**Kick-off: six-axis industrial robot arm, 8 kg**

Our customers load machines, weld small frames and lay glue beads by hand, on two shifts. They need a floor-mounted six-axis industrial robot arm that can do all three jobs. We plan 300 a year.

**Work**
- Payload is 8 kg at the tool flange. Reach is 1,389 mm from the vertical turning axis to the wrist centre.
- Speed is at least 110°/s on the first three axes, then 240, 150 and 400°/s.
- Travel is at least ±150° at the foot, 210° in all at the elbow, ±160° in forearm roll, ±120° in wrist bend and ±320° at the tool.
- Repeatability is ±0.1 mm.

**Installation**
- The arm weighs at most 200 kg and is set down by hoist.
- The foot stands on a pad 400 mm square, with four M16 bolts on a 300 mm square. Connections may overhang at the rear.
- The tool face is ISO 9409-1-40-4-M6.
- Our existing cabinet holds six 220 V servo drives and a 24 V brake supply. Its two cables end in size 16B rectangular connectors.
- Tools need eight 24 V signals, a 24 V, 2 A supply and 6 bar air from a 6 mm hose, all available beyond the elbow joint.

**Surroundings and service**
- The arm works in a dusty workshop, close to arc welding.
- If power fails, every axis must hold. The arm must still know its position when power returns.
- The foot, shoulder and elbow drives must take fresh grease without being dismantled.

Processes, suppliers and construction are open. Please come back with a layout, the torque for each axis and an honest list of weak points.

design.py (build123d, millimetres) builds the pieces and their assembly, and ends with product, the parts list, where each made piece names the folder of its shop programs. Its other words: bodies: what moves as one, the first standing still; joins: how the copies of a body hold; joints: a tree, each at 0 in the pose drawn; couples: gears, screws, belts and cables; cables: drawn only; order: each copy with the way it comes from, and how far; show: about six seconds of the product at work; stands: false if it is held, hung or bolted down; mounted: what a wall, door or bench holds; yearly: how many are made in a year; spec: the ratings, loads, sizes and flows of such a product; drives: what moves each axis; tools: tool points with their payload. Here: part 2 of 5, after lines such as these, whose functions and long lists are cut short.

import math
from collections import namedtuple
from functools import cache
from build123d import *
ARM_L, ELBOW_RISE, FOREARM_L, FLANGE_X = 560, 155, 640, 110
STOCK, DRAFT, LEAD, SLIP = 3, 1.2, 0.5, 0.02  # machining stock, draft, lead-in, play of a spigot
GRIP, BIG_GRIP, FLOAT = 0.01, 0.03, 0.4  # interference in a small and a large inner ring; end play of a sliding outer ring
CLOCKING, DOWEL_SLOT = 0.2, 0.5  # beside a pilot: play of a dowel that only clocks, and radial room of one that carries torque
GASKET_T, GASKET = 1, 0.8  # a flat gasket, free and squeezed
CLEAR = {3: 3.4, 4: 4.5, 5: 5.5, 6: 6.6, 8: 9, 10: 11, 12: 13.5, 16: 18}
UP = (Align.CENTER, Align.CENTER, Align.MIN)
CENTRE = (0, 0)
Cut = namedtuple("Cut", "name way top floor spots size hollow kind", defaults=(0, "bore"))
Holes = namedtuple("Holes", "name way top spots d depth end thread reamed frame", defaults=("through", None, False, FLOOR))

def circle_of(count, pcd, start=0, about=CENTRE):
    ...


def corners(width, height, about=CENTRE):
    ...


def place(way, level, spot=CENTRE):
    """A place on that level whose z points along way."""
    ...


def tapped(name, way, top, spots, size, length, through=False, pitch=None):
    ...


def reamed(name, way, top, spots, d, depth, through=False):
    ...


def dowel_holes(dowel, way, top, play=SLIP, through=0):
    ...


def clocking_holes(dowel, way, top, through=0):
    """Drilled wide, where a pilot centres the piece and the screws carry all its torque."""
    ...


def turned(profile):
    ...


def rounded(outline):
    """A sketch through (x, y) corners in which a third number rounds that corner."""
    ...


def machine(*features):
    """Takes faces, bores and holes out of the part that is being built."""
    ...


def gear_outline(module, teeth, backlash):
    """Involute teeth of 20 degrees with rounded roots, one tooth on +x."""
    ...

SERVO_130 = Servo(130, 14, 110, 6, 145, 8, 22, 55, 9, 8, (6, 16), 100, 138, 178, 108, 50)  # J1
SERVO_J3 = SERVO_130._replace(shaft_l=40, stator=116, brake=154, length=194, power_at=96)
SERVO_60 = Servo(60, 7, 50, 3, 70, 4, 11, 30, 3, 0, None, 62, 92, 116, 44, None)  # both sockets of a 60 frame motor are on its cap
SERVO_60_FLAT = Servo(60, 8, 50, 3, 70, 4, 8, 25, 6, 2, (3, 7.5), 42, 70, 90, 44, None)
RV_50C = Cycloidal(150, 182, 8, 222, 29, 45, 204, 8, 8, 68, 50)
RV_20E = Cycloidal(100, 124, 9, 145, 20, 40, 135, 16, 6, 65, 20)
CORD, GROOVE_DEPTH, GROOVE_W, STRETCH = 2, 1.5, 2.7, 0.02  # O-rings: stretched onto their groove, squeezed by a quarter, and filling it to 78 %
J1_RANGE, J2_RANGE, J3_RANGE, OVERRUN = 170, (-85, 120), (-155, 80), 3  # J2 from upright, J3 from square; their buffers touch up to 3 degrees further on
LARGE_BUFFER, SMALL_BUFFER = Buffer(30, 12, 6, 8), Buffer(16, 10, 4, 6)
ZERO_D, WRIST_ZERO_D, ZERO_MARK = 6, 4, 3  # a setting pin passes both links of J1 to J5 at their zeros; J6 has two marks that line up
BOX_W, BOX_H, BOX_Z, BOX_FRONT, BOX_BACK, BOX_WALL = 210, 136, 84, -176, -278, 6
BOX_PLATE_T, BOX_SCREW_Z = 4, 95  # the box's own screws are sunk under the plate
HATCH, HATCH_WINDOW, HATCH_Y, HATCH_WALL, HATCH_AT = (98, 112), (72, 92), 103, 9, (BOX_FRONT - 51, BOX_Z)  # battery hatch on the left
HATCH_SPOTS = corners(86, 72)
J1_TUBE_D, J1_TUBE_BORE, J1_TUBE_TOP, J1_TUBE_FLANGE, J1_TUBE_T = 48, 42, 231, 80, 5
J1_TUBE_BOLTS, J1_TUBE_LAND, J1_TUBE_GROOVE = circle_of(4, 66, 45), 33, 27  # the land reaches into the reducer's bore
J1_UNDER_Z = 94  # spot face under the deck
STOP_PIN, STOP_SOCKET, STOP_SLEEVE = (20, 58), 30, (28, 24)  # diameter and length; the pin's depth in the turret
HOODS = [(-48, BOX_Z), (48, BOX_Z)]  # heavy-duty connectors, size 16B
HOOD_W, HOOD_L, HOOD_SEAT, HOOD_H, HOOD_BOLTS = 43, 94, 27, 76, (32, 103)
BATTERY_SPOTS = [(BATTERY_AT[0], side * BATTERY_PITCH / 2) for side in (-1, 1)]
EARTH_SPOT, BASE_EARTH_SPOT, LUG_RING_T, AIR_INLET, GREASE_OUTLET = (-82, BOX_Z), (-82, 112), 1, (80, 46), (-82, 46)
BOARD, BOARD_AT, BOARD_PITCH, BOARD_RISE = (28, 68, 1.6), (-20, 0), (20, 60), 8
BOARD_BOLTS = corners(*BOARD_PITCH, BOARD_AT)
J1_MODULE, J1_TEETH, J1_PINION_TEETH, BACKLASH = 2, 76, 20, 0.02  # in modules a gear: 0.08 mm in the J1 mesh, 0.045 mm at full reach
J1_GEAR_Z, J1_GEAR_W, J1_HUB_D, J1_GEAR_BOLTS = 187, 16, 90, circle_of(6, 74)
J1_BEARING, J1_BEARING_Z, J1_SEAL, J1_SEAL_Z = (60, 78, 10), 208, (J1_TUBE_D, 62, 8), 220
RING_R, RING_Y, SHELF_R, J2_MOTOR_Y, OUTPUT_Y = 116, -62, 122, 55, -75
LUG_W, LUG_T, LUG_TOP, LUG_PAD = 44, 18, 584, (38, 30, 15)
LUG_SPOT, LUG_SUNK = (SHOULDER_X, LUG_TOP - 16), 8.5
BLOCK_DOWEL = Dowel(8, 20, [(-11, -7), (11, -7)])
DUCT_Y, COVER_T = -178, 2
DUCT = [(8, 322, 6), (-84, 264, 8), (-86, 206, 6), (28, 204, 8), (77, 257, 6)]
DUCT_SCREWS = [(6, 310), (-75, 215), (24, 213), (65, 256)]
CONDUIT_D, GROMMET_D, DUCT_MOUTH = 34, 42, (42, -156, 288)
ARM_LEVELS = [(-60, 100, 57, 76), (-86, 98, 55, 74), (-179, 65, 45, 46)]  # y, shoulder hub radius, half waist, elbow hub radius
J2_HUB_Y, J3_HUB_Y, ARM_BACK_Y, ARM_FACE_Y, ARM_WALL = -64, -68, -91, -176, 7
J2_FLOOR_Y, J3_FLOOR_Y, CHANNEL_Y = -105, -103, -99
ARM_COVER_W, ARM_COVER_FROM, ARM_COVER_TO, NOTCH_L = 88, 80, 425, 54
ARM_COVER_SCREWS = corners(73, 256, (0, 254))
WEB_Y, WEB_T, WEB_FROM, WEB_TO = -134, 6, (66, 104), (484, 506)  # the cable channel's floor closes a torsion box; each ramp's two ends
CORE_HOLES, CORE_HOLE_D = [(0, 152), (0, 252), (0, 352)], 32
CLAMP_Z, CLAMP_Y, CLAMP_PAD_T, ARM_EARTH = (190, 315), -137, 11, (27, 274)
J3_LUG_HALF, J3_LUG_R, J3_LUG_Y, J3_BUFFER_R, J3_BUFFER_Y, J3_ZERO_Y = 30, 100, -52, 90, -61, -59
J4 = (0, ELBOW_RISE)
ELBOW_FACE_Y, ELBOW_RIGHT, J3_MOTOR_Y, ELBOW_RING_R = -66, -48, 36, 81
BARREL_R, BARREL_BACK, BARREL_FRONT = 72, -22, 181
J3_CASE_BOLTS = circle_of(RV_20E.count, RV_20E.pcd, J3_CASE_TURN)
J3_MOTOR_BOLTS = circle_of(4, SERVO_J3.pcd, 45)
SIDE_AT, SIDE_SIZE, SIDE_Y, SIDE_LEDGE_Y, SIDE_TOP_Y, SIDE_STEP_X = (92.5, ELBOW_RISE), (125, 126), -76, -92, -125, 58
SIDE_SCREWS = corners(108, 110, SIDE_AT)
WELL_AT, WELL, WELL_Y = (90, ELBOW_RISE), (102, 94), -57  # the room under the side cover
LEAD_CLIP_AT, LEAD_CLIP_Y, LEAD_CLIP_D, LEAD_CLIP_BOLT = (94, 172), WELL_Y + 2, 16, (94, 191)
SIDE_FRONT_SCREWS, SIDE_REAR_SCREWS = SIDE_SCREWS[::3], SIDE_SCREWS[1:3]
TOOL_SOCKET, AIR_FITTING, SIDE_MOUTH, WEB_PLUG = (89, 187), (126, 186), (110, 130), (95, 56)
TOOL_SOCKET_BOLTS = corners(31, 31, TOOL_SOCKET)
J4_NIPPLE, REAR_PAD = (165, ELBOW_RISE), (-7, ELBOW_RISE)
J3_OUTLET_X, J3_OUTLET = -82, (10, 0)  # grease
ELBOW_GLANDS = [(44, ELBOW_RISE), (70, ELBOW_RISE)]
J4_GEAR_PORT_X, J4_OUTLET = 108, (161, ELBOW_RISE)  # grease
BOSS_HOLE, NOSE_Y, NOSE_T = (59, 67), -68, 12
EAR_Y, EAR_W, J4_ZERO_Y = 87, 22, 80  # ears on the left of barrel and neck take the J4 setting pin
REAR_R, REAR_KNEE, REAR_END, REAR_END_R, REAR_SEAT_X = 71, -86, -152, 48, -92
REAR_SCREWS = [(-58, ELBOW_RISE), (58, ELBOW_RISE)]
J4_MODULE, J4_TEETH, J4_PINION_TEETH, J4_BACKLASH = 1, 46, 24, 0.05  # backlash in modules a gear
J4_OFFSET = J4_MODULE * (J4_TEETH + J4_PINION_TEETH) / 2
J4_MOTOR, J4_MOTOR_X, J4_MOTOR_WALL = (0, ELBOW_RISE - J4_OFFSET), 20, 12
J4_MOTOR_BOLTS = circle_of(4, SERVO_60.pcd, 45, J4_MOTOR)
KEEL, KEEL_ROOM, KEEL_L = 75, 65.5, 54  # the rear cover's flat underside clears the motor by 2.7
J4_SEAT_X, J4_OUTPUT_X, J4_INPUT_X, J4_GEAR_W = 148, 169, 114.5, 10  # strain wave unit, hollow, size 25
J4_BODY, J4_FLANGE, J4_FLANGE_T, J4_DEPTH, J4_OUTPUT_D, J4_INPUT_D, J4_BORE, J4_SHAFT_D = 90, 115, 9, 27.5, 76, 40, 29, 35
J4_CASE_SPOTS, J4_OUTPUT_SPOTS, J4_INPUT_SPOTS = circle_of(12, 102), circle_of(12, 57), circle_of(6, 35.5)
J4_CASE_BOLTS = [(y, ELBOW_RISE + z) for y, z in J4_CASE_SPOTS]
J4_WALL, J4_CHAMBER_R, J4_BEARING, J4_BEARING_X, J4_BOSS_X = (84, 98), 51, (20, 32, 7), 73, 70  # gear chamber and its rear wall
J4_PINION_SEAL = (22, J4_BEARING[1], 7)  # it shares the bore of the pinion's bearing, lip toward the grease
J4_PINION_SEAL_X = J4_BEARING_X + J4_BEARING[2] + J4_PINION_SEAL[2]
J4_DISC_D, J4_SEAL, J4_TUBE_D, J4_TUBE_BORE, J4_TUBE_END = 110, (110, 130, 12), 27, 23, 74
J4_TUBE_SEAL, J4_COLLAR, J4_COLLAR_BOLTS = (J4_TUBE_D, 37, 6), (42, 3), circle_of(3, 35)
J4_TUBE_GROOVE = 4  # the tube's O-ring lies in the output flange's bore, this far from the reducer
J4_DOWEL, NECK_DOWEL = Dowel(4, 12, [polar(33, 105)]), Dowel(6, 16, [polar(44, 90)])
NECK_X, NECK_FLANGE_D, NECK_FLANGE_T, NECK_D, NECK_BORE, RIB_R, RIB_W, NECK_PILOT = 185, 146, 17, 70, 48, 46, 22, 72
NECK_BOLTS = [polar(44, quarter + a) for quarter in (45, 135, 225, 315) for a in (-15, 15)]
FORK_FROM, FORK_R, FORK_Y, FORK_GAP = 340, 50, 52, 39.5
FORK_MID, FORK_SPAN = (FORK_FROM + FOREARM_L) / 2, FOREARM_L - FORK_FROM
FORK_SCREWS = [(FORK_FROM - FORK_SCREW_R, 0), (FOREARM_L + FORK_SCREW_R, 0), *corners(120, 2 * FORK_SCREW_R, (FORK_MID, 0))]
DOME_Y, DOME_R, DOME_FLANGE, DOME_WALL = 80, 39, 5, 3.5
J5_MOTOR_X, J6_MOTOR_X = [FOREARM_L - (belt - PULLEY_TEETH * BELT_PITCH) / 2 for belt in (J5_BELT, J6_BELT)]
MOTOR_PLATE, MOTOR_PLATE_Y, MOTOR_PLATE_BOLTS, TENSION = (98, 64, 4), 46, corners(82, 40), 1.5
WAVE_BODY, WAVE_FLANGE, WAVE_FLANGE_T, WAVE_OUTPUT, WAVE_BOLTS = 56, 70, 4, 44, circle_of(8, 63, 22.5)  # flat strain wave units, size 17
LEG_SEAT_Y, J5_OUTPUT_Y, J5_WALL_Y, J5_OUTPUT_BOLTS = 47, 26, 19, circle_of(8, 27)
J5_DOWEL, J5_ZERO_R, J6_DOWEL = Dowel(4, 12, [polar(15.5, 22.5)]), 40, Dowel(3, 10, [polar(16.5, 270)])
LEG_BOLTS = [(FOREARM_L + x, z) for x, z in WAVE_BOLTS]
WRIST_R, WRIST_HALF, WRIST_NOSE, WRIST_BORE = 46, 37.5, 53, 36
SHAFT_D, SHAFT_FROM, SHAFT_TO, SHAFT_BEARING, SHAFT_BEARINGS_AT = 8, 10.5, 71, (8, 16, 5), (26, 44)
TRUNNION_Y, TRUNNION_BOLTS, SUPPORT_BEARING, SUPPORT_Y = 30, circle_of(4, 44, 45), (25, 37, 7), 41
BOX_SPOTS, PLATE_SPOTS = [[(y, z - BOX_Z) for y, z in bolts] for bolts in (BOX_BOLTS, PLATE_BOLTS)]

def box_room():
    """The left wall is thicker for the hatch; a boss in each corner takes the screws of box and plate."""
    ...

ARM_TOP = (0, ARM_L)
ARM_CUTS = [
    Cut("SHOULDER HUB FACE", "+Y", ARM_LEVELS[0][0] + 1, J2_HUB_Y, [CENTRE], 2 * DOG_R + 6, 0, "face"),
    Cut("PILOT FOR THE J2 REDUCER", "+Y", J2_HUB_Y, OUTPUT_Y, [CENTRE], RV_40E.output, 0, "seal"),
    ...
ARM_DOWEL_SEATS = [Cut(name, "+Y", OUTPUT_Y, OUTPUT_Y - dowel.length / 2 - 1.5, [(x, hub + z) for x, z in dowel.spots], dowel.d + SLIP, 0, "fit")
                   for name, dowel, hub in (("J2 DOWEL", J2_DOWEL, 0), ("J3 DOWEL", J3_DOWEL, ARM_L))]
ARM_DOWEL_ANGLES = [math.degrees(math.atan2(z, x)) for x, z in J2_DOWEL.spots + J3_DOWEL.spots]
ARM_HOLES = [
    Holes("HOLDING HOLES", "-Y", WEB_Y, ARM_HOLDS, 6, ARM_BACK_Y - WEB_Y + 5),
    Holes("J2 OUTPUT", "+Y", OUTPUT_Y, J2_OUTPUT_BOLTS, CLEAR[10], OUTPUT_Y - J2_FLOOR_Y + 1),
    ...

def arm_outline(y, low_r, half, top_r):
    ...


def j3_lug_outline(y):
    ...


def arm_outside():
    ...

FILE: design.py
@cache
def arm_core():
    with BuildPart() as channel:  # cable channel and the two hub recesses
        loft([arm_outline(CHANNEL_Y, 79, ARM_LEVELS[1][2] - ARM_WALL - 2, 58), arm_outline(ARM_FACE_Y - 24, 52, ARM_LEVELS[2][2] - ARM_WALL - 2, 38)], ruled=True)
        with Locations(place("-Y", CHANNEL_Y)):  # floor of the shoulder recess
            Cone(64, 59, CHANNEL_Y - J2_FLOOR_Y + 2, align=UP, mode=Mode.SUBTRACT)
        with Locations(place("-Y", CHANNEL_Y, ARM_TOP)):  # floor of the elbow recess
            Cone(50, 46, CHANNEL_Y - J3_FLOOR_Y + 2, align=UP, mode=Mode.SUBTRACT)
        with BuildPart(mode=Mode.SUBTRACT):  # the web that closes the torsion box
            with BuildSketch(Plane.YZ):
                add(rounded([(CHANNEL_Y, WEB_FROM[0]), (WEB_Y, WEB_FROM[1], 16), (WEB_Y, WEB_TO[0], 10), (CHANNEL_Y, WEB_TO[1]),
                             (CHANNEL_Y, WEB_TO[1] - 9), (WEB_Y + WEB_T, WEB_TO[0] - 4, 5), (WEB_Y + WEB_T, WEB_FROM[1] + 3, 10), (CHANNEL_Y, WEB_FROM[0] + 10)]))
            extrude(amount=90, both=True)
            with Locations(*[place("-Y", WEB_Y, spot) for spot in CORE_HOLES]):
                Cylinder(CORE_HOLE_D / 2, 30, mode=Mode.SUBTRACT)
        with Locations(*[place("-Y", CHANNEL_Y, (x * 1.1, z)) for x, z in ARM_COVER_SCREWS]):
            Cylinder(11, 90, align=UP, mode=Mode.SUBTRACT)
        with Locations(*[place("-Y", CLAMP_Y + CLAMP_PAD_T, (0, z)) for z in CLAMP_Z]):  # pads for the clamps and the earth lug
            Box(110, 16, CLAMP_PAD_T + STOCK, align=UP, mode=Mode.SUBTRACT)
        with Locations(place("-Y", CLAMP_Y + CLAMP_PAD_T, (ARM_EARTH[0] + 8, ARM_EARTH[1] + 4))):
            Box(30, 24, CLAMP_PAD_T + STOCK, align=UP, mode=Mode.SUBTRACT)
    with BuildPart() as core:  # the arch on the inner side, which clears turret and elbow housing
        with Locations(place("-Y", -40, (0, ARM_L / 2))):
            Box(200, ARM_L - 60, -ARM_BACK_Y - 40, align=UP)
        with Locations(place("-Y", 0)):
            add(turned([(0, 30), (101, 30), (101, 80), (135, 86), (190, 92), (0, 92)]), mode=Mode.SUBTRACT)
        with Locations(place("-Y", 0, ARM_TOP)):
            add(turned([(0, 30), (77.5, 30), (77.5, 73), (108, 85), (175, 92), (0, 92)]), mode=Mode.SUBTRACT)
        extrude(j3_lug_outline(-40), amount=52, dir=(0, -1, 0), mode=Mode.SUBTRACT)
    return [channel.part, core.part]


def make_lower_arm():
    with BuildPart() as arm:
        add(arm_outside())
        for core in arm_core():
            add(core, mode=Mode.SUBTRACT)
        machine(*ARM_CUTS, *ARM_HOLES)
        for seat, angle in zip(ARM_DOWEL_SEATS, ARM_DOWEL_ANGLES):
            for width, depth, taper in ((seat.size + 2 * LEAD, LEAD, 45), (seat.size, seat.top - seat.floor, 0)):  # the lead-in, then the slot
                with BuildSketch(Plane.XZ.offset(-seat.top)):
                    with Locations(*seat.spots):
                        SlotCenterToCenter(DOWEL_SLOT, width, rotation=angle)
                extrude(amount=depth, taper=taper, mode=Mode.SUBTRACT)
    return arm.part


# ================================================================ elbow housing and its covers
J3_SEAT_Y = OUTPUT_Y + RV_20E.flange_to
PAD_Y = 74  # the small pads on the barrel's sides
BARREL_TOP = ELBOW_RISE + BARREL_R - 1
ELBOW_CUTS = [
    Cut("RING FACE", "-Y", ELBOW_FACE_Y - STOCK - 1, ELBOW_FACE_Y, [CENTRE], 2 * ELBOW_RING_R + 4, 136, "face"),
    Cut("ROOM FOR THE REDUCER FLANGE", "-Y", ELBOW_FACE_Y, J3_SEAT_Y - STOCK - 0.5, [CENTRE], RV_20E.flange + 3, RV_20E.flange - 5),
    Cut("J3 REDUCER FACE", "-Y", J3_SEAT_Y - STOCK - 0.5, J3_SEAT_Y, [CENTRE], RV_20E.flange + 3, RV_20E.case - 8),
    Cut("SEAT OF THE J3 REDUCER", "-Y", J3_SEAT_Y, OUTPUT_Y + RV_20E.length + 1, [CENTRE], RV_20E.case, RV_20E.case - 8, "seal"),
    Cut("SIDE COVER FACE", "-Y", SIDE_Y - STOCK - 1, SIDE_Y, [SIDE_AT], (SIDE_SIZE[0] + 20, SIDE_SIZE[1] + 20, 10), 0, "face"),
    Cut("NIPPLE SEAT", "-Y", -PAD_Y - STOCK - 1, -PAD_Y + 3, [J4_NIPPLE], 14),
    Cut("CLIP SEAT", "-Y", WELL_Y - 1, LEAD_CLIP_Y, [(LEAD_CLIP_AT[0], LEAD_CLIP_AT[1] + 7)], (24, 42, 6), 0),
    Cut("REAR PAD", "-Y", -PAD_Y - STOCK - 1, -PAD_Y, [REAR_PAD], 32, 0, "face"),
    Cut("J3 MOTOR FACE", "+Y", J3_MOTOR_Y + STOCK + 1, J3_MOTOR_Y, [CENTRE], (160, 160, 10), 100, "face"),
    Cut("J3 MOTOR PILOT", "+Y", J3_MOTOR_Y, J3_MOTOR_Y - 7, [CENTRE], SERVO_J3.pilot, 102, "seal"),
    Cut("GLAND PAD", "+Y", PAD_Y + STOCK + 1, PAD_Y, [(76, ELBOW_RISE)], (112, 48, 10), 0, "face"),
    Cut("FRONT FACE", "+X", BARREL_FRONT + 6, BARREL_FRONT, [J4], 2 * EAR_Y + 10, 120, "face"),
    Cut("SEAT OF THE J4 SEAL", "+X", BARREL_FRONT, BARREL_FRONT - J4_SEAL[2], [J4], J4_SEAL[1], 102, "fit"),
    Cut("ROOM FOR THE J4 FLANGE", "+X", BARREL_FRONT - J4_SEAL[2], J4_SEAT_X + STOCK + 1, [J4], J4_FLANGE + 3, J4_FLANGE - 5),
    Cut("J4 REDUCER FACE", "+X", J4_SEAT_X + STOCK + 1, J4_SEAT_X, [J4], J4_FLANGE + 3, J4_BODY - 8),
    Cut("SEAT OF THE J4 REDUCER", "+X", J4_SEAT_X, J4_SEAT_X - 28, [J4], J4_BODY, J4_BODY - 8, "fit"),
    Cut("SEAT OF THE TUBE SEAL", "+X", J4_WALL[1], J4_WALL[1] - J4_TUBE_SEAL[2], [J4], J4_TUBE_SEAL[1], 0, "seat"),
    Cut("WAY FOR THE TUBE", "+X", J4_WALL[1] - J4_TUBE_SEAL[2], J4_BOSS_X - 1, [J4], J4_TUBE_D + 1),
    Cut("REAR FACE", "-X", BARREL_BACK - 6, BARREL_BACK, [J4], 2 * BARREL_R + 4, 90, "face"),
    Cut("REAR FACE UNDER THE MOTOR", "-X", BARREL_BACK - 6, BARREL_BACK, [(0, J4_MOTOR[1] - 19)], (KEEL + 24, 40, 7), 0),
    Cut("J4 MOTOR FACE", "-X", J4_MOTOR_X - STOCK - 1, J4_MOTOR_X, [J4_MOTOR], (65, 65, 10), 42),
    Cut("J4 MOTOR PILOT", "-X", J4_MOTOR_X, J4_MOTOR_X + J4_MOTOR_WALL + 1, [J4_MOTOR], SERVO_60.pilot, 42, "seat"),
    Cut("SEAT OF THE PINION BEARING", "-X", J4_BOSS_X, J4_PINION_SEAL_X + FLOAT, [J4_MOTOR], J4_BEARING[1], 0, "seat"),
    Cut("WAY FOR THE PINION", "-X", J4_PINION_SEAL_X + FLOAT, J4_WALL[1] + 1, [J4_MOTOR], J4_BEARING[1] - 4),
]
ELBOW_HOLES = [
    tapped("J3 REDUCER", "-Y", J3_SEAT_Y, J3_CASE_BOLTS, 6, 17),
    tapped("SIDE COVER", "-Y", SIDE_Y, SIDE_SCREWS, 4, 11),
    tapped("SEAL GREASE NIPPLE", "-Y", -PAD_Y + 3, [J4_NIPPLE], 6, 13, True),
    Holes("SEAL GREASE OUTLET", "+Y", EAR_Y, [J4_OUTLET], 9, EAR_Y - J4_FLANGE / 2),
    tapped("SEAL OUTLET PLUG", "+Y", EAR_Y, [J4_OUTLET], 10, 12, pitch=1),
    Holes("GEAR GREASE WAY", "+Y", PAD_Y, [(J4_GEAR_PORT_X, ELBOW_RISE)], 5, PAD_Y - J4_CHAMBER_R + 1),
    tapped("GEAR GREASE NIPPLE", "+Y", PAD_Y, [(J4_GEAR_PORT_X, ELBOW_RISE)], 6, 9),
    Holes("GEAR GREASE OUTLET", "+Z", BARREL_TOP, [(J4_GEAR_PORT_X, 0)], 9, BARREL_R - J4_CHAMBER_R + 1),
    tapped("GEAR OUTLET PLUG", "+Z", BARREL_TOP, [(J4_GEAR_PORT_X, 0)], 10, 12, pitch=1),
    tapped("LEAD CLIP", "-Y", LEAD_CLIP_Y, [LEAD_CLIP_BOLT], 5, 9),
    tapped("REAR PAD", "-Y", -PAD_Y, [REAR_PAD], 5, 7),
    tapped("J3 OUTLET PLUG", "-X", J3_OUTLET_X, [J3_OUTLET], 10, 11, True, 1),
    tapped("CORE PLUG", "-Y", ELBOW_RIGHT, [WEB_PLUG], 24, 13, True, 1.5),
    Holes("HOLE IN THE BOSS", "-Y", -60, [BOSS_HOLE], 8, 10, "point"),
    reamed("J3 ZERO", "-Z", -ELBOW_RING_R, [(0, J3_ZERO_Y)], ZERO_D, 8, True),
    reamed("J4 ZERO", "+X", BARREL_FRONT, [(J4_ZERO_Y, ELBOW_RISE)], ZERO_D, 9),
    tapped("J3 MOTOR", "+Y", J3_MOTOR_Y, J3_MOTOR_BOLTS, 8, 21),
    tapped("CABLE GLANDS", "+Y", PAD_Y, ELBOW_GLANDS, 16, 13, True, 1.5),
    tapped("J4 REDUCER", "+X", J4_SEAT_X, J4_CASE_BOLTS, 4, 13),
    tapped("J4 MOTOR, UPPER", "-X", J4_MOTOR_X, J4_MOTOR_BOLTS[:2], 4, J4_MOTOR_WALL + 1, True),
    tapped("J4 MOTOR, LOWER", "-X", J4_MOTOR_X, J4_MOTOR_BOLTS[2:], 4, J4_MOTOR_WALL + 2),
    tapped("REAR COVER", "-X", BARREL_BACK, REAR_SCREWS, 5, 12),
]


@cache
def elbow_outside():
    block = Plane.XZ * rounded([(-82, -74, 16), (82, -74, 16), (82, 4, 14), (166, 90, 5), (166, 130, 5), (-25, 130, 5), (-25, 78, 4), (-82, 72, 16)])
    with BuildPart() as right:
        extrude(block, amount=-ELBOW_RIGHT, dir=(0, -1, 0), taper=DRAFT)
        fillet(right.faces().sort_by(Axis.Y)[0].edges(), 3)
    with BuildPart() as left:
        extrude(block, amount=J3_MOTOR_Y - 2, dir=(0, 1, 0), taper=DRAFT)
        fillet(left.faces().sort_by(Axis.Y)[-1].edges(), 3)
    with BuildPart() as elbow:
        add(right.part)
        add(left.part)
        with BuildSketch(Plane.XZ):  # J3 motor boss
            RectangleRounded(142, 142, 18)
        extrude(amount=-J3_MOTOR_Y - STOCK, taper=2)
        with BuildSketch(Plane.XZ.offset(-ELBOW_RIGHT - 6)):  # J3 ring
            Circle(ELBOW_RING_R - 0.5)
        extrude(amount=ELBOW_RIGHT - ELBOW_FACE_Y + STOCK + 6, taper=DRAFT)
        with BuildSketch(Plane.XZ):
            Circle(ELBOW_RING_R + 0.6)
        extrude(amount=-ELBOW_RIGHT - 6, taper=1.5)
        with Locations(place("-Y", ELBOW_RIGHT + 4, BOSS_HOLE)):
            Cone(13, 11, 16, align=UP)
        for side, limit in zip((-1, 1), J3_RANGE):  # the noses of the J3 stops, each drawn where the arm's buffer stands at that stop
            with BuildSketch(Plane(Rot(0, -limit - side * OVERRUN, 0) * Plane.XZ.offset(-ELBOW_RIGHT - 8).location)):
                with Locations((side * (J3_LUG_HALF + SMALL_BUFFER.height + NOSE_T / 2), 10 - J3_BUFFER_R)):
                    RectangleRounded(NOSE_T + 1, 38, 2)
            extrude(amount=ELBOW_RIGHT - NOSE_Y + 8, taper=DRAFT)
        with BuildSketch(Plane.XZ):  # wall round the J4 motor
            with Locations((BARREL_BACK + 24, J4_MOTOR[1])):
                RectangleRounded(56, KEEL + 2, 3)
        extrude(amount=-KEEL / 2 - 1, taper=1)
        with BuildSketch(Plane.XZ.offset(-50)):  # ear
            with Locations((BARREL_FRONT - 13, ELBOW_RISE)):
                RectangleRounded(34, EAR_W + 2, 4)
        extrude(amount=50 - EAR_Y, taper=DRAFT)
        with Locations(place("+X", 0, J4)):  # J4 barrel
            add(turned([(0, BARREL_BACK - 5), (BARREL_R - 1, BARREL_BACK - STOCK), (BARREL_R - 1, 150), (BARREL_R + 1, 158), (BARREL_R + 1, BARREL_FRONT + STOCK), (0, BARREL_FRONT + 5)]))
        with BuildSketch(Plane.XZ):  # boss of the side cover
            with Locations(SIDE_AT):
                RectangleRounded(SIDE_SIZE[0] + 3.5, SIDE_SIZE[1] + 3.5, 10)
        extrude(amount=STOCK - SIDE_Y, taper=DRAFT)
        with BuildSketch(Plane.XZ):  # mounting pads on top
            with Locations((-6, ELBOW_RISE + 64), (130, ELBOW_RISE + 64)):
                RectangleRounded(24, 26, 4)
        extrude(amount=36, both=True, taper=2)
        with BuildSketch(Plane.XZ.offset(50)):  # pad for a user's clamp
            with Locations(REAR_PAD):
                RectangleRounded(20, 20, 3)
        extrude(amount=PAD_Y + STOCK - 50, taper=2)
        with BuildSketch(Plane.XZ.offset(-50)):  # gland pad
            with Locations((76, ELBOW_RISE)):
                RectangleRounded(96, 32, 10)
        extrude(amount=50 - PAD_Y - STOCK, taper=3)
    return elbow.part


@cache
def elbow_core():
    with BuildPart() as rear:  # motor room, cable room and the well under the side cover
        with BuildSketch(Plane.YZ.offset(-60)):
            with Locations(J4):
                Circle(BARREL_R - 7)
            with Locations(J4_MOTOR):
                RectangleRounded(KEEL_ROOM, KEEL_ROOM, 7)
            with Locations(*[(y * 1.1, z) for y, z in REAR_SCREWS]):
                SlotCenterToCenter(6, 20, mode=Mode.SUBTRACT)
        extrude(amount=60 + J4_MOTOR_X - STOCK)
        with BuildSketch(Plane.YZ.offset(J4_MOTOR_X - 8)):
            with Locations(J4_MOTOR):
                Circle(22)
            with Locations((0, ELBOW_RISE + 32)):
                SlotCenterToCenter(30, 34)
        extrude(amount=30)
        with Locations(place("+X", 0, J4)):
            add(turned([(0, J4_MOTOR_X + J4_MOTOR_WALL), (BARREL_R - 8, J4_MOTOR_X + J4_MOTOR_WALL, 3), (BARREL_R - 8, J4_WALL[0], 3), (0, J4_WALL[0])]))
        with BuildSketch(Plane.XZ.offset(-ELBOW_RIGHT - 10)):  # the dry hollow of the web
            add(rounded([(86, 20, 3), (150, 88, 3), (128, 94, 4), (78, 84), (78, 112), (64, 112), (64, 62, 10)]))
        extrude(amount=-62)
        with BuildSketch(Plane.XZ.offset(20)):
            with Locations((62, ELBOW_RISE)):
                RectangleRounded(42, 92, 8)
        extrude(amount=50)
        with BuildSketch(Plane.XZ.offset(-WELL_Y)):
            with Locations(WELL_AT):
                RectangleRounded(*WELL, 10)
        extrude(amount=50)
        with Locations(place("+X", J4_BOSS_X, J4_MOTOR)):  # boss of the pinion's bearing and seal
            Cylinder(J4_BEARING[1] / 2 + 6, J4_PINION_SEAL_X - J4_BOSS_X, align=UP, mode=Mode.SUBTRACT)
    with BuildPart() as front:  # gear chamber and reducer seat
        seat, room = J4_BODY / 2 - STOCK, J4_FLANGE / 2 - 1.5
        with Locations(place("+X", 0, J4)):
            add(turned([(0, J4_WALL[1]), (J4_CHAMBER_R, J4_WALL[1], 2), (J4_CHAMBER_R, 121, 2), (seat, 121), (seat, J4_SEAT_X + STOCK), (room, J4_SEAT_X + STOCK, 2), (room, 172), (62, 172), (62, 220), (0, 220)]))
    with BuildPart() as ring_core:
        with Locations(place("+Y", 0)):
            add(turned([(0, -100), (70, -100), (71, J3_SEAT_Y - STOCK), (59, J3_SEAT_Y - STOCK), (59, -9, 3), (56, -6), (52, 22), (51, 70), (0, 70)]))
        with BuildSketch(Plane.XZ.offset(6)):  # grease chamber, with the bosses of the motor's screws
            add(rounded([(-73, -65, 8), (73, -65, 8), (73, 14, 20), (56, 58, 10), (56, 82, 6), (-11, 82, 6), (-11, 68, 4), (-73, 63, 8)]))
            with Locations(*[(x * 1.14, z * 1.14) for x, z in J3_MOTOR_BOLTS]):
                Circle(20, mode=Mode.SUBTRACT)
        extrude(amount=-32)
    return [rear.part, front.part, ring_core.part]


def make_elbow_housing():
    with BuildPart() as elbow:
        add(elbow_outside())
        for core in elbow_core():
            add(core, mode=Mode.SUBTRACT)
        machine(*ELBOW_CUTS, *ELBOW_HOLES)
    return elbow.part


SIDE_SUNK_Y, SIDE_ROOF_Y, MOUTH_Y = SIDE_TOP_Y + 7, SIDE_TOP_Y + 7, SIDE_TOP_Y - 5
SIDE_COVER_CUTS = [
    Cut("JOINT FACE", "+Y", SIDE_Y + STOCK + 1, SIDE_Y - GASKET, [SIDE_AT], (SIDE_SIZE[0] + 20, SIDE_SIZE[1] + 20, 10), 0, "face"),
    Cut("SOCKET SEAT", "-Y", SIDE_TOP_Y - 2, SIDE_TOP_Y + 1, [TOOL_SOCKET], (44, 44, 4), 0),
    Cut("FITTING SEAT", "-Y", SIDE_TOP_Y - 2, SIDE_TOP_Y + 1, [AIR_FITTING], 20, 0),
    Cut("CONDUIT MOUTH", "-Y", MOUTH_Y - 1, SIDE_ROOF_Y + 1, [SIDE_MOUTH], GROMMET_D, CONDUIT_D),
]
SIDE_COVER_HOLES = [
    Holes("FRONT SCREW HEADS", "-Y", SIDE_TOP_Y, SIDE_FRONT_SCREWS, 8, SIDE_SUNK_Y - SIDE_TOP_Y, "flat"),
    Holes("REAR SCREW HEADS", "-Y", SIDE_LEDGE_Y, SIDE_REAR_SCREWS, 8, 4, "flat"),
    Holes("FRONT SCREWS", "+Y", SIDE_Y - GASKET, SIDE_FRONT_SCREWS, CLEAR[4], SIDE_Y - SIDE_SUNK_Y),
    Holes("REAR SCREWS", "-Y", SIDE_LEDGE_Y + 4, SIDE_REAR_SCREWS, CLEAR[4], SIDE_Y - SIDE_LEDGE_Y - 3),
    Holes("SOCKET", "-Y", SIDE_TOP_Y + 1, [TOOL_SOCKET], 25, 8),
    tapped("SOCKET SCREWS", "-Y", SIDE_TOP_Y + 1, TOOL_SOCKET_BOLTS, 3, 8, True),
    tapped("AIR FITTING", "-Y", SIDE_TOP_Y + 1, [AIR_FITTING], 10, 8, True, 1),
]


@cache
def side_cover_outside():
    front = SIDE_AT[0] + SIDE_SIZE[0] / 2
    with BuildPart() as hump:
        with BuildSketch(Plane.XZ.offset(-SIDE_Y - STOCK)):
            with Locations(((SIDE_STEP_X + front) / 2, SIDE_AT[1])):
                RectangleRounded(front - SIDE_STEP_X, SIDE_SIZE[1], 8)
        extrude(amount=SIDE_Y - SIDE_TOP_Y + STOCK, taper=1)
        fillet(hump.faces().sort_by(Axis.Y)[0].edges(), 3)
    with BuildPart() as cover:
        with BuildSketch(Plane.XZ.offset(-SIDE_Y - STOCK)):
            with Locations(SIDE_AT):
                RectangleRounded(SIDE_SIZE[0] + 1, SIDE_SIZE[1] + 1, 8.5)
        extrude(amount=SIDE_Y - SIDE_LEDGE_Y + STOCK, taper=1)
        add(hump.part)
        with BuildSketch(Plane.XZ.offset(-SIDE_TOP_Y - 1)):  # pad round the conduit
            with Locations(SIDE_MOUTH):
                RectangleRounded(54, 56, 9)
        extrude(amount=6, taper=15)
    return cover.part

@cache
def side_cover_core():
    with BuildPart() as core:
        with BuildSketch(Plane.XZ.offset(50)):
            with Locations((SIDE_AT[0] + 14, SIDE_AT[1])):
                RectangleRounded(85, SIDE_SIZE[1] - 12, 6)
            with Locations(*[(x + 3, z + math.copysign(3, z - SIDE_AT[1])) for x, z in SIDE_FRONT_SCREWS]):
                Circle(12, mode=Mode.SUBTRACT)
        extrude(amount=-SIDE_ROOF_Y - 50)
        with BuildSketch(Plane.XZ.offset(50)):
            with Locations((60, SIDE_AT[1])):
                RectangleRounded(46, 92, 6)
        extrude(amount=-SIDE_LEDGE_Y - 5 - 50)
        with Locations(place("-Y", SIDE_TOP_Y + 10, SIDE_MOUTH)):
            Cone(CONDUIT_D / 2 + 2, CONDUIT_D / 2 + 1, 40, align=UP)
    return [core.part]


def make_side_cover():
    with BuildPart() as cover:
        add(side_cover_outside())
        add(side_cover_core(), mode=Mode.SUBTRACT)
        machine(*SIDE_COVER_CUTS, *SIDE_COVER_HOLES)
    return cover.part


REAR_SPOTS = [(y, z - ELBOW_RISE) for y, z in REAR_SCREWS]
REAR_SEAT = BARREL_BACK - REAR_SEAT_X
REAR_COVER_CUTS = [Cut("JOINT FACE", "-Z", -STOCK - 1, GASKET, [CENTRE], 2 * REAR_R + 20, 90, "face")]
REAR_COVER_HOLES = [
    Holes("SCREW HEADS", "+Z", REAR_SEAT + 2, REAR_SPOTS, 10, 2, "flat"),
    Holes("SCREWS", "-Z", GASKET, REAR_SPOTS, CLEAR[5], REAR_SEAT - GASKET + 1),
]


def keel(*sections):
    """Rounded squares about the J4 motor's axis: level, size and corner."""
    return Solid.make_loft([(Pos(0, J4_OFFSET, z) * rounded([(*spot, corner) for spot in corners(size, size)])).outer_wire() for z, size, corner in sections], ruled=True)


@cache
def rear_cover_outside():
    with BuildPart() as cover:
        with BuildSketch(Plane.XZ):
            add(rounded([(0, -STOCK), (REAR_R, -STOCK), (REAR_R - 1.4, BARREL_BACK - REAR_KNEE, 25), (REAR_END_R, BARREL_BACK - REAR_END, 8), (0, BARREL_BACK - REAR_END)]))
        revolve(axis=Axis.Z)
        add(keel((-STOCK, KEEL, 14), (KEEL_L + 2, KEEL - 2, 14), (KEEL_L + 38, 44, 12)))
        with BuildSketch(Plane.XY.offset(REAR_SEAT + 2)):  # flutes for the two screws
            with Locations(*[(x + math.copysign(10, x), y) for x, y in REAR_SPOTS]):
                SlotCenterToCenter(20, 14)
        extrude(amount=80, taper=-1, mode=Mode.SUBTRACT)
    return cover.part


@cache
def rear_cover_core():
    with BuildPart() as core:
        with BuildSketch(Plane.XZ):
            add(rounded([(0, -40), (REAR_R - 4, -40), (REAR_R - 5.4, BARREL_BACK - REAR_KNEE - 1, 21), (REAR_END_R - 3, BARREL_BACK - REAR_END - 4, 5), (0, BARREL_BACK - REAR_END - 4)]))
        revolve(axis=Axis.Z)
        add(keel((-40, KEEL_ROOM, 11), (KEEL_L, KEEL_ROOM, 11), (KEEL_L + 26, 42, 10)))
        for level, width in ((-STOCK, 12), (REAR_SEAT - 4, 23)):  # the screws' bosses, and the walls of their flutes
            with BuildSketch(Plane.XY.offset(level)):
                with Locations(*[(x + math.copysign(10, x), y) for x, y in REAR_SPOTS]):
                    SlotCenterToCenter(20, width)
            extrude(amount=150, mode=Mode.SUBTRACT)
    return [core.part]


def make_rear_cover():
    with BuildPart() as cover:
        add(rear_cover_outside())
        add(rear_cover_core(), mode=Mode.SUBTRACT)
        machine(*REAR_COVER_CUTS, *REAR_COVER_HOLES)
    return cover.part


# ================================================================ forearm
WRIST_AT = (FOREARM_L, 0)
NECK_FRONT = NECK_X + NECK_FLANGE_T
FORK_SIDES = (("+Y", 1, J5_MOTOR_X), ("-Y", -1, J6_MOTOR_X))
FOREARM_CUTS = [
    *[cut for way, s, x in FORK_SIDES for cut in (
        Cut("COVER FACE", way, s * (FORK_Y + STOCK + 1), s * FORK_Y, [(FORK_MID, 0)], (FORK_SPAN + 2 * FORK_R + 16, 2 * FORK_R + 16, 10), 0, "face"),
        Cut("MOTOR PLATE POCKET", way, s * FORK_Y, s * MOTOR_PLATE_Y, [(x, 0)], (MOTOR_PLATE[0] + 6, MOTOR_PLATE[1] + 2, 7), 0),
        Cut("FLANGE SEAT", way, s * FORK_Y, s * LEG_SEAT_Y, [WRIST_AT], WAVE_FLANGE + 2, 48),
        Cut("J5 BORE", way, s * LEG_SEAT_Y, s * (FORK_GAP - 1), [WRIST_AT], WAVE_BODY, 48, "fit"))],
    Cut("FLANGE FACE", "-X", NECK_X - 6, NECK_X, [CENTRE], 2 * EAR_Y + 10, 36, "face"),
    Cut("PILOT", "-X", NECK_X, NECK_X + 5, [CENTRE], NECK_PILOT, NECK_BORE - 2, "fit"),
]
FOREARM_HOLES = [
    *[holes for way, s, x in FORK_SIDES for holes in (
        tapped("COVER", way, s * FORK_Y, FORK_SCREWS, 4, 7.5),
        tapped("MOTOR PLATE", way, s * MOTOR_PLATE_Y, [(x + u, v) for u, v in MOTOR_PLATE_BOLTS], 4, 11, True),
        tapped("J5 FLANGE", way, s * LEG_SEAT_Y, LEG_BOLTS, 3, 8.5, True))],
    Holes("J4 FLANGE", "-X", NECK_X, NECK_BOLTS, CLEAR[8], NECK_FLANGE_T + 1),
    dowel_holes(NECK_DOWEL, "-X", NECK_X),
    reamed("J4 ZERO", "-X", NECK_X, [(J4_ZERO_Y, 0)], ZERO_D, NECK_FLANGE_T + 1, True),
    reamed("J5 ZERO", "-Y", -FORK_Y, [(FOREARM_L - J5_ZERO_R, 0)], WRIST_ZERO_D, FORK_Y - FORK_GAP + 1, True),
]


@cache
def forearm_outside():
    with BuildPart() as forearm:
        with BuildSketch(Plane.XZ):
            with Locations((FORK_MID, 0)):
                SlotCenterToCenter(FORK_SPAN, 2 * FORK_R + 2)
        extrude(amount=FORK_Y + STOCK, both=True, taper=1)
        with Locations(place("+X", 0)):
            add(turned([(0, NECK_X - 6), (NECK_FLANGE_D / 2, NECK_X - 6), (NECK_FLANGE_D / 2, NECK_FRONT, 1.5), (0, NECK_FRONT)]))
        with BuildSketch(Plane.XZ.offset(-60)):  # ear
            with Locations((NECK_FRONT - 2, 0)):
                RectangleRounded(NECK_FLANGE_T + 4, EAR_W, 2, align=(Align.MAX, Align.CENTER))
        extrude(amount=60 - EAR_Y, taper=DRAFT)
        for side in (-1, 1):  # draft on the flange's stock
            split(bisect_by=Plane((NECK_X - 4.8, 0, 0), z_dir=(-1, side * math.tan(math.radians(1.5)), 0)), keep=Keep.BOTTOM)
        with BuildSketch(Plane.YZ.offset(NECK_FRONT)) as neck:  # tube with four ribs
            Circle(NECK_D / 2)
            for turn in (0, 90):
                RectangleRounded(2 * RIB_R, RIB_W, 8, rotation=turn)
            fillet([v for v in neck.vertices() if abs(math.hypot(v.X, v.Y) - NECK_D / 2) < 0.01], 3)
        extrude(amount=FORK_FROM - NECK_FRONT)
    return forearm.part


@cache
def forearm_core():
    with BuildPart() as room:  # neck bore, motor room and its four windows
        with Locations(place("+X", NECK_X - 40)):
            Cylinder(NECK_BORE / 2, FORK_FROM - NECK_X + 40, align=UP)
        with BuildSketch(Plane.XZ):
            add(rounded([(300, -16, 12), (324, -43, 20), (522, -43, 4), (554, 0, 12), (522, 43, 4), (324, 43, 20), (300, 16, 12)]))
        extrude(amount=36, both=True)
        with BuildSketch(Plane.XZ):
            with Locations((J5_MOTOR_X, 0), (J6_MOTOR_X, 0)):
                RectangleRounded(68, 66, 5)
        extrude(amount=FORK_Y + 25, both=True)
        for _, side, x in FORK_SIDES:  # room for the motor's plugs and a finger, across from its pulley
            with BuildSketch(Plane.XZ):
                with Locations((x - side * 40, 0)):
                    RectangleRounded(38, 40, 8)
            extrude(amount=side * (FORK_Y + 25))
    with BuildPart() as fork:  # the gap of the fork; its back is bevelled for the wrist's swing
        with BuildSketch(Plane.XZ):
            add(rounded([(517, -70), (720, -70), (720, 70), (517, 70), (562, 12, 15), (562, -12, 15)]))
        extrude(amount=FORK_GAP, both=True)
        with Locations(place("+Y", 0, WRIST_AT)):
            Cylinder(25, 2 * FORK_Y + 50)
    return [room.part, fork.part]


def make_forearm():
    with BuildPart() as forearm:
        add(forearm_outside())
        for core in forearm_core():
            add(core, mode=Mode.SUBTRACT)
        machine(*FOREARM_CUTS, *FOREARM_HOLES)
    return forearm.part


DOME_SPOTS = [(x - FORK_MID, z) for x, z in FORK_SCREWS]
DOME_SEAT = DOME_FLANGE - 1
DOME_CUTS = [Cut("JOINT FACE", "-Z", -STOCK - 1, GASKET, [CENTRE], (FORK_SPAN + 2 * FORK_R + 16, 2 * FORK_R + 16, 10), 0, "face")]
DOME_HOLES = [
    Holes("SCREW HEADS", "+Z", DOME_FLANGE, DOME_SPOTS, 8, DOME_FLANGE - DOME_SEAT, "flat"),
    Holes("SCREWS", "+Z", DOME_SEAT, DOME_SPOTS, CLEAR[4], DOME_SEAT + 1),
]


@cache
def dome_outside():
    with BuildPart() as dome:
        with BuildSketch(Plane.XY.offset(-STOCK)):
            SlotCenterToCenter(FORK_SPAN, 2 * FORK_R + 0.4)
        extrude(amount=DOME_FLANGE + STOCK, taper=2)
        fillet(dome.faces().sort_by(Axis.Z)[-1].edges(), 1.5)
        with BuildSketch(Plane.XY.offset(DOME_FLANGE)):
            SlotCenterToCenter(FORK_SPAN, 2 * DOME_R)
        extrude(amount=DOME_Y - FORK_Y - DOME_FLANGE, taper=7)
        fillet(dome.faces().sort_by(Axis.Z)[-1].edges(), 5)
    return dome.part


@cache
def dome_core():
    with BuildPart() as core:
        with BuildSketch(Plane.XY.offset(-25)):
            SlotCenterToCenter(FORK_SPAN, 2 * (DOME_R - DOME_WALL) + 7)
        extrude(amount=25 + DOME_Y - FORK_Y - DOME_WALL, taper=7)
        fillet(core.faces().sort_by(Axis.Z)[-1].edges(), 3)
    return [core.part]


def make_forearm_cover():
    with BuildPart() as dome:
        add(dome_outside())
        add(dome_core(), mode=Mode.SUBTRACT)
        machine(*DOME_CUTS, *DOME_HOLES)
    return dome.part


# ================================================================ sheet pieces
def make_connector_plate():
    with BuildPart() as plate:
        with BuildSketch():
            RectangleRounded(BOX_W - 1, BOX_H - 1, 6)
            with Locations(*[(y, z - BOX_Z) for y, z in HOODS]):
                RectangleRounded(35, 86, 3, mode=Mode.SUBTRACT)
            with Locations(*PLATE_SPOTS):
                Circle(CLEAR[5] / 2, mode=Mode.SUBTRACT)
        extrude(amount=BOX_PLATE_T)
        machine(*CONNECTOR_PLATE_HOLES)
    return plate.part


HOOD_SPOTS = [spot for y, z in HOODS for spot in corners(*HOOD_BOLTS, (y, z - BOX_Z))]
CONNECTOR_PLATE_HOLES = [
    tapped("SOCKETS AND EARTH", "+Z", BOX_PLATE_T, HOOD_SPOTS + [(EARTH_SPOT[0], EARTH_SPOT[1] - BOX_Z)], 4, BOX_PLATE_T + 1, True),
    tapped("AIR INLET AND GREASE OUTLET", "+Z", BOX_PLATE_T, [(y, z - BOX_Z) for y, z in (AIR_INLET, GREASE_OUTLET)], 10, BOX_PLATE_T + 1, True, 1),
]
HATCH_HOLES = [tapped("BATTERY", "+Z", BOX_PLATE_T, BATTERY_SPOTS, 4, BOX_PLATE_T + 1, True), tapped("BATTERY BOARD", "+Z", BOX_PLATE_T, BOARD_BOLTS, 3, BOX_PLATE_T + 1, True)]


def make_battery_hatch():
    with BuildPart() as hatch:
        with BuildSketch():
            RectangleRounded(*HATCH, 6)
            with Locations(*HATCH_SPOTS):
                Circle(CLEAR[4] / 2, mode=Mode.SUBTRACT)
        extrude(amount=BOX_PLATE_T)
        machine(*HATCH_HOLES)
    return hatch.part


BOARD_CORNER, BOARD_HOLE, INLET, OUTLET_X = 2, 3.2, (7, 20), -9


def make_battery_board():
    with BuildPart() as board:
        with BuildSketch():
            RectangleRounded(*BOARD[:2], BOARD_CORNER)
            with GridLocations(*BOARD_PITCH, 2, 2):
                Circle(BOARD_HOLE / 2, mode=Mode.SUBTRACT)
        extrude(amount=BOARD[2])
    return board.part


def make_duct_cover():
    with BuildPart() as cover:
        with BuildSketch():
            add(rounded(DUCT))
            with Locations(*DUCT_SCREWS):
                Circle(CLEAR[4] / 2, mode=Mode.SUBTRACT)
        extrude(amount=COVER_T)
    return cover.part


def make_arm_cover():
    half, mouth, throat = ARM_COVER_W / 2, 33, 19
    low, high = ARM_COVER_FROM, ARM_COVER_TO
    with BuildPart() as cover:
        with BuildSketch():
            add(rounded([(half, low, 2), (half, high, 2), (mouth, high, 3), (throat, high - NOTCH_L - 6, 17), (-throat, high - NOTCH_L - 6, 17), (-mouth, high, 3), (-half, high, 2),
                         (-half, low, 2), (-mouth, low, 3), (-throat, low + NOTCH_L, 17), (throat, low + NOTCH_L, 17), (mouth, low, 3)]))
            with Locations(*ARM_COVER_SCREWS):
                Circle(CLEAR[5] / 2, mode=Mode.SUBTRACT)
        extrude(amount=COVER_T)
    return cover.part


SHOULDER_BLOCK_HOLES = [
    Holes("SCREW HEAD", "+Z", LUG_PAD[2], [CENTRE], 13.5, LUG_SUNK, "flat"),
    Holes("SCREW", "+Z", LUG_PAD[2] - LUG_SUNK, [CENTRE], CLEAR[8], LUG_PAD[2] - LUG_SUNK + 1),
    dowel_holes(BLOCK_DOWEL, "-Z", 0),
]


def shoulder_block_outline():
    return rounded([(*spot, 2) for spot in corners(*LUG_PAD[:2])])


def make_shoulder_block():
    """The forward stop of J2, on the turret's lug."""
    with BuildPart() as block:
        extrude(shoulder_block_outline(), amount=LUG_PAD[2], dir=(0, 0, 1))
        machine(*SHOULDER_BLOCK_HOLES)
    return block.part


SMALL_MOTOR_SPOTS = circle_of(4, SERVO_60_FLAT.pcd, 45)
MOTOR_PLATE_HOLES = [tapped("MOTOR", "+Z", MOTOR_PLATE[2], SMALL_MOTOR_SPOTS, 4, MOTOR_PLATE[2] + 1, True)]


def make_motor_plate():
    with BuildPart() as plate:
        with BuildSketch():
            RectangleRounded(*MOTOR_PLATE[:2], 7)
            Circle(SERVO_60_FLAT.pilot / 2 + 0.15, mode=Mode.SUBTRACT)
            with Locations(*MOTOR_PLATE_BOLTS):  # slots to tension the belt
                SlotCenterToCenter(2 * TENSION, CLEAR[4], mode=Mode.SUBTRACT)
        extrude(amount=MOTOR_PLATE[2])
        machine(*MOTOR_PLATE_HOLES)
    return plate.part


# ================================================================ gaskets
def gasket(outline, window, spots, screw):
    with BuildPart() as sheet:
        with BuildSketch():
            add(outline)
            add(window, mode=Mode.SUBTRACT)
            with Locations(*spots):
                Circle(CLEAR[screw] / 2, mode=Mode.SUBTRACT)
        extrude(amount=GASKET_T)
    return sheet.part


# Where the connector box meets the base, the faces get liquid gasket, which is not drawn
def make_plate_gasket():
    return gasket(RectangleRounded(BOX_W - 2, BOX_H - 2, 6), mirror(box_room(), Plane.YZ), PLATE_SPOTS, 5)


def make_hatch_gasket():
    return gasket(RectangleRounded(*HATCH, 6), RectangleRounded(*HATCH_WINDOW, 8), HATCH_SPOTS, 4)


def make_side_gasket():
    return gasket(Pos(SIDE_AT) * RectangleRounded(*SIDE_SIZE, 8), Pos(WELL_AT) * RectangleRounded(*WELL, 10), SIDE_SCREWS, 4)


def make_rear_gasket():
    with BuildSketch() as outline:
        Circle(REAR_R)
        with Locations((0, J4_OFFSET)):
            RectangleRounded(KEEL, KEEL, 14)
    with BuildSketch() as window:
        Circle(BARREL_R - 7)
        with Locations((0, J4_OFFSET)):
            RectangleRounded(KEEL_ROOM, KEEL_ROOM, 11)
        with Locations(*[(x * 1.1, y) for x, y in REAR_SPOTS]):
            SlotCenterToCenter(6, 18, mode=Mode.SUBTRACT)
    return gasket(outline.sketch, window.sketch, REAR_SPOTS, 5)


def make_forearm_gasket():
    return gasket(SlotCenterToCenter(FORK_SPAN, 2 * FORK_R - 1), SlotCenterToCenter(FORK_SPAN, 2 * DOME_R - 1), DOME_SPOTS, 4)


# ================================================================ turned pieces, all but the tool flange
# Each profile runs from the low end of the bore out over the outside and back; grind is the stock left a side on ground seats.
def j1_tube_profile():
    r, land, length = J1_TUBE_D / 2 - SLIP, RV_50C.bore / 2 - SLIP, J1_TUBE_TOP - J1_UNDER_Z
    return [(J1_TUBE_BORE / 2, -J1_TUBE_T, 1.5), (J1_TUBE_FLANGE / 2, -J1_TUBE_T, LEAD), (J1_TUBE_FLANGE / 2, 0, LEAD), (land, 0), (land, J1_TUBE_LAND), (r, J1_TUBE_LAND + 2),
            (r, length, 1), (J1_TUBE_BORE / 2, length, 1)]


J1_TUBE_HOLES = [Holes("FLANGE", "-Z", -J1_TUBE_T, J1_TUBE_BOLTS, CLEAR[5], J1_TUBE_T + 1)]


def make_j1_cable_tube():
    with BuildPart() as tube:
        add(turned(j1_tube_profile()))
        groove(RV_50C.bore, J1_TUBE_GROOVE)
        machine(*J1_TUBE_HOLES)
    return tube.part


J1_JOURNAL = (J1_BEARING_Z - J1_GEAR_Z, J1_BEARING_Z + J1_BEARING[2] - J1_GEAR_Z)
J1_GEAR_PILOT = (58, 3)
J1_GEAR_HOLES = [Holes("SCREW HEADS", "+Z", J1_GEAR_W, J1_GEAR_BOLTS, 9.5, 5.5, "flat"), Holes("SCREWS", "+Z", J1_GEAR_W - 5.5, J1_GEAR_BOLTS, CLEAR[5], J1_GEAR_W - 4.5)]


def j1_gear_profile(grind=0):
    tip, bore, journal = J1_MODULE * (J1_TEETH + 2) / 2, RV_50C.bore / 2, (J1_BEARING[0] + BIG_GRIP) / 2 + grind
    pilot = J1_GEAR_PILOT[0] / 2 - grind
    return [(bore, J1_GEAR_PILOT[1]), (pilot, J1_GEAR_PILOT[1]), (pilot, 0, LEAD), (tip, 0, LEAD), (tip, J1_GEAR_W, LEAD), (32, J1_GEAR_W, 1), (32, J1_JOURNAL[0]), (journal, J1_JOURNAL[0]),
            (journal, J1_JOURNAL[1], LEAD), (bore, J1_JOURNAL[1], LEAD)]


def cut_teeth(module, teeth, start, end, backlash=BACKLASH):
    """Cuts the tooth gaps into the part that is being built."""
    gaps = Face(Wire.make_circle(module * (teeth + 4) / 2), [gear_outline(module, teeth, backlash * module).outer_wire()])
    extrude(Pos(0, 0, start - 1) * gaps, amount=end - start + 2, dir=(0, 0, 1), mode=Mode.SUBTRACT)


def make_j1_centre_gear():
    with BuildPart() as gear:
        add(turned(j1_gear_profile()))
        cut_teeth(J1_MODULE, J1_TEETH, 0, J1_GEAR_W)
        machine(*J1_GEAR_HOLES)
    return gear.part


J1_PINION_L, J1_PINION_W = SERVO_130.shaft_l - SERVO_130.shoulder + 0.3, 18  # longer than its seat, so that the end screw clamps it
KEY_PROUD = 3  # a motor's key stands this far out of its shaft
KEYWAY_TO = SERVO_130.shaft / 2 + KEY_PROUD + 0.3


def j1_pinion_profile(grind=0):
    tip, bore = J1_MODULE * (J1_PINION_TEETH + 2) / 2, SERVO_130.shaft / 2 - grind
    return [(bore, 0, LEAD), (tip, 0, LEAD), (tip, J1_PINION_W, LEAD), (17, J1_PINION_W), (17, J1_PINION_L, LEAD), (bore, J1_PINION_L, LEAD)]


def make_j1_pinion():
    with BuildPart() as pinion:
        add(turned(j1_pinion_profile()))
        cut_teeth(J1_MODULE, J1_PINION_TEETH, 0, J1_PINION_W)
        Box(KEYWAY_TO, SERVO_130.key, J1_PINION_L, align=(Align.MIN, Align.CENTER, Align.MIN), mode=Mode.SUBTRACT)  # keyway, DIN 6885
    return pinion.part


END_WASHER = (30, 3)


def make_end_washer():
    with BuildPart() as washer:
        with BuildSketch():
            Circle(END_WASHER[0] / 2)
            Circle(CLEAR[6] / 2, mode=Mode.SUBTRACT)
        extrude(amount=END_WASHER[1])
    return washer.part


STOP_GRIP = 0.06


def stop_pin_profile():
    r, length = (STOP_PIN[0] + STOP_GRIP) / 2, STOP_PIN[1]
    return [(0, 0), (r, 0, 1), (r, length, 1), (0, length)]


def make_j1_stop_pin():
    with BuildPart() as pin:
        add(turned(stop_pin_profile()))
    return pin.part


J4_GEAR_L = J4_GEAR_W + 2  # with the rim that centres it
J4_GEAR_HOLES = [Holes("SCREWS", "-Z", 0, J4_INPUT_SPOTS, CLEAR[3], J4_GEAR_W + 1)]


def j4_gear_profile(grind=0):
    tip, pilot = J4_MODULE * (J4_TEETH + 2) / 2, J4_INPUT_D / 2 - grind
    return [(J4_BORE / 2, 0, LEAD), (tip, 0, 0.3), (tip, J4_GEAR_L, 0.3), (pilot, J4_GEAR_L, 0.3), (pilot, J4_GEAR_W), (J4_BORE / 2, J4_GEAR_W)]


def make_j4_gear():
    with BuildPart() as gear:
        add(turned(j4_gear_profile()))
        cut_teeth(J4_MODULE, J4_TEETH, 0, J4_GEAR_L, J4_BACKLASH)
        machine(*J4_GEAR_HOLES)
    return gear.part


J4_PINION_X = J4_MOTOR_X + 14  # rear end of the pinion shaft
J4_PINION_L, J4_PINION_W, J4_PINION_SOCKET = J4_INPUT_X + 2.5 - J4_PINION_X, 13, 20
J4_JOURNAL = (J4_BEARING_X - J4_PINION_X - 1, J4_BEARING_X + J4_BEARING[2] - J4_PINION_X)
J4_TRACK, J4_PINION_NECK = (J4_JOURNAL[1], J4_PINION_SEAL_X - J4_PINION_X), 21.4  # the seal's track, and the neck that the hob runs out in
J4_SET_SCREWS = [(0, 4.5), (0, 11.5)]
J4_PINION_HOLES = [tapped("SET SCREWS", "+X", 9.9, J4_SET_SCREWS, 4, 6, True)]


def j4_pinion_profile(grind=0):
    tip, journal, bore = J4_MODULE * (J4_PINION_TEETH + 2) / 2, (J4_BEARING[0] + GRIP) / 2 + grind, SERVO_60.shaft / 2
    teeth_from, track, neck = J4_PINION_L - J4_PINION_W, J4_PINION_SEAL[0] / 2 + grind, J4_PINION_NECK / 2
    return [(0, J4_PINION_SOCKET + 3.2), (bore, J4_PINION_SOCKET), (bore, 0, LEAD), (9.8, 0, LEAD), (9.8, J4_JOURNAL[0] - 1), (journal, J4_JOURNAL[0]), (journal, J4_JOURNAL[1]),
            (track, J4_TRACK[0], 0.4), (track, J4_TRACK[1]), (neck, J4_TRACK[1]), (neck, teeth_from), (tip, teeth_from, 0.3), (tip, J4_PINION_L, 0.3), (0, J4_PINION_L)]


def make_j4_pinion_shaft():
    with BuildPart() as pinion:
        add(turned(j4_pinion_profile()))
        cut_teeth(J4_MODULE, J4_PINION_TEETH, J4_PINION_L - J4_PINION_W, J4_PINION_L, J4_BACKLASH)
        machine(*J4_PINION_HOLES)
    return pinion.part


J4_DISC_T, J4_DISC_RECESS, J4_DISC_PILOT = NECK_X - J4_OUTPUT_X, 2, 4
J4_DISC_HOLES = [
    Holes("SCREW HEADS", "+Z", J4_DISC_T + J4_DISC_PILOT, J4_OUTPUT_SPOTS, 8, 11, "flat"),
    Holes("OUTPUT SCREWS", "+Z", J4_DISC_T + J4_DISC_PILOT - 11, J4_OUTPUT_SPOTS, CLEAR[4], J4_DISC_T + J4_DISC_PILOT - 10),
    tapped("FOREARM SCREWS", "+Z", J4_DISC_T, NECK_BOLTS, 8, 10),  # blind, as grease lies behind
    tapped("CABLE TUBE", "+Z", J4_DISC_T + J4_DISC_PILOT, J4_COLLAR_BOLTS, 3, 7),
    dowel_holes(NECK_DOWEL, "+Z", J4_DISC_T, -GRIP),
    clocking_holes(J4_DOWEL, "-Z", 0),
]


def j4_disc_profile():
    r, pilot, top = J4_DISC_D / 2, NECK_PILOT / 2 - SLIP, J4_DISC_T + J4_DISC_PILOT
    return [(J4_TUBE_D / 2, 0), (J4_OUTPUT_D / 2, 0), (J4_OUTPUT_D / 2, -J4_DISC_RECESS, LEAD), (r - 4, -J4_DISC_RECESS, LEAD), (r - 4, 0.5), (r, 0.5, 1), (r, J4_DISC_T, LEAD), (pilot, J4_DISC_T),
            (pilot, top, LEAD), (J4_TUBE_D / 2, top, LEAD)]


def make_j4_output_flange():
    with BuildPart() as disc:
        add(turned(j4_disc_profile()))
        with Locations((0, 0, J4_TUBE_GROOVE)):
            Cylinder(J4_TUBE_D / 2 + GROOVE_DEPTH, GROOVE_W, mode=Mode.SUBTRACT)
        machine(*J4_DISC_HOLES)
    return disc.part


J4_TUBE_L = NECK_X + J4_DISC_PILOT - J4_TUBE_END
J4_TUBE_HOLES = [Holes("COLLAR", "+Z", J4_TUBE_L + J4_COLLAR[1], J4_COLLAR_BOLTS, CLEAR[3], J4_COLLAR[1] + 1)]


def j4_tube_profile():
    r, collar, end = J4_TUBE_D / 2 - SLIP, J4_COLLAR[0] / 2, J4_TUBE_L + J4_COLLAR[1]
    return [(J4_TUBE_BORE / 2, 0, 0.8), (r, 0, 0.8), (r, J4_TUBE_L), (collar, J4_TUBE_L), (collar, end, 0.3), (J4_TUBE_BORE / 2, end, 1)]


def make_j4_cable_tube():
    with BuildPart() as tube:
        add(turned(j4_tube_profile()))
        machine(*J4_TUBE_HOLES)
    return tube.part


TRUNNION_T, TRUNNION_END = 4, SHAFT_BEARINGS_AT[1] + SHAFT_BEARING[2]
TRUNNION_HOLES = [Holes("FLANGE", "+Z", TRUNNION_Y + TRUNNION_T, TRUNNION_BOLTS, CLEAR[3], TRUNNION_T + 1)]


def trunnion_profile():
    """z is the distance from the wrist's centre."""
    near, far = SHAFT_BEARINGS_AT
    seat, pilot, journal = SHAFT_BEARING[1] / 2, WRIST_BORE / 2 - SLIP, (SUPPORT_BEARING[0] + GRIP) / 2
    return [(seat, near, 0.3), (pilot, near, LEAD), (pilot, TRUNNION_Y), (25.5, TRUNNION_Y, 0.3), (25.5, TRUNNION_Y + TRUNNION_T, 0.3), (14, TRUNNION_Y + TRUNNION_T), (14, SUPPORT_Y),
            (journal, SUPPORT_Y), (journal, TRUNNION_END, LEAD), (seat, TRUNNION_END, 0.3), (seat, far), (6.5, far), (6.5, near + SHAFT_BEARING[2]), (seat, near + SHAFT_BEARING[2])]


def make_trunnion():
    with BuildPart() as trunnion:
        add(turned(trunnion_profile()))
        machine(*TRUNNION_HOLES)
    return trunnion.part


CAP_TOP = LEG_SEAT_Y + WAVE_FLANGE_T
CAP_HOLES = [Holes("FLANGE", "+Z", CAP_TOP, WAVE_BOLTS, CLEAR[3], WAVE_FLANGE_T + 1)]
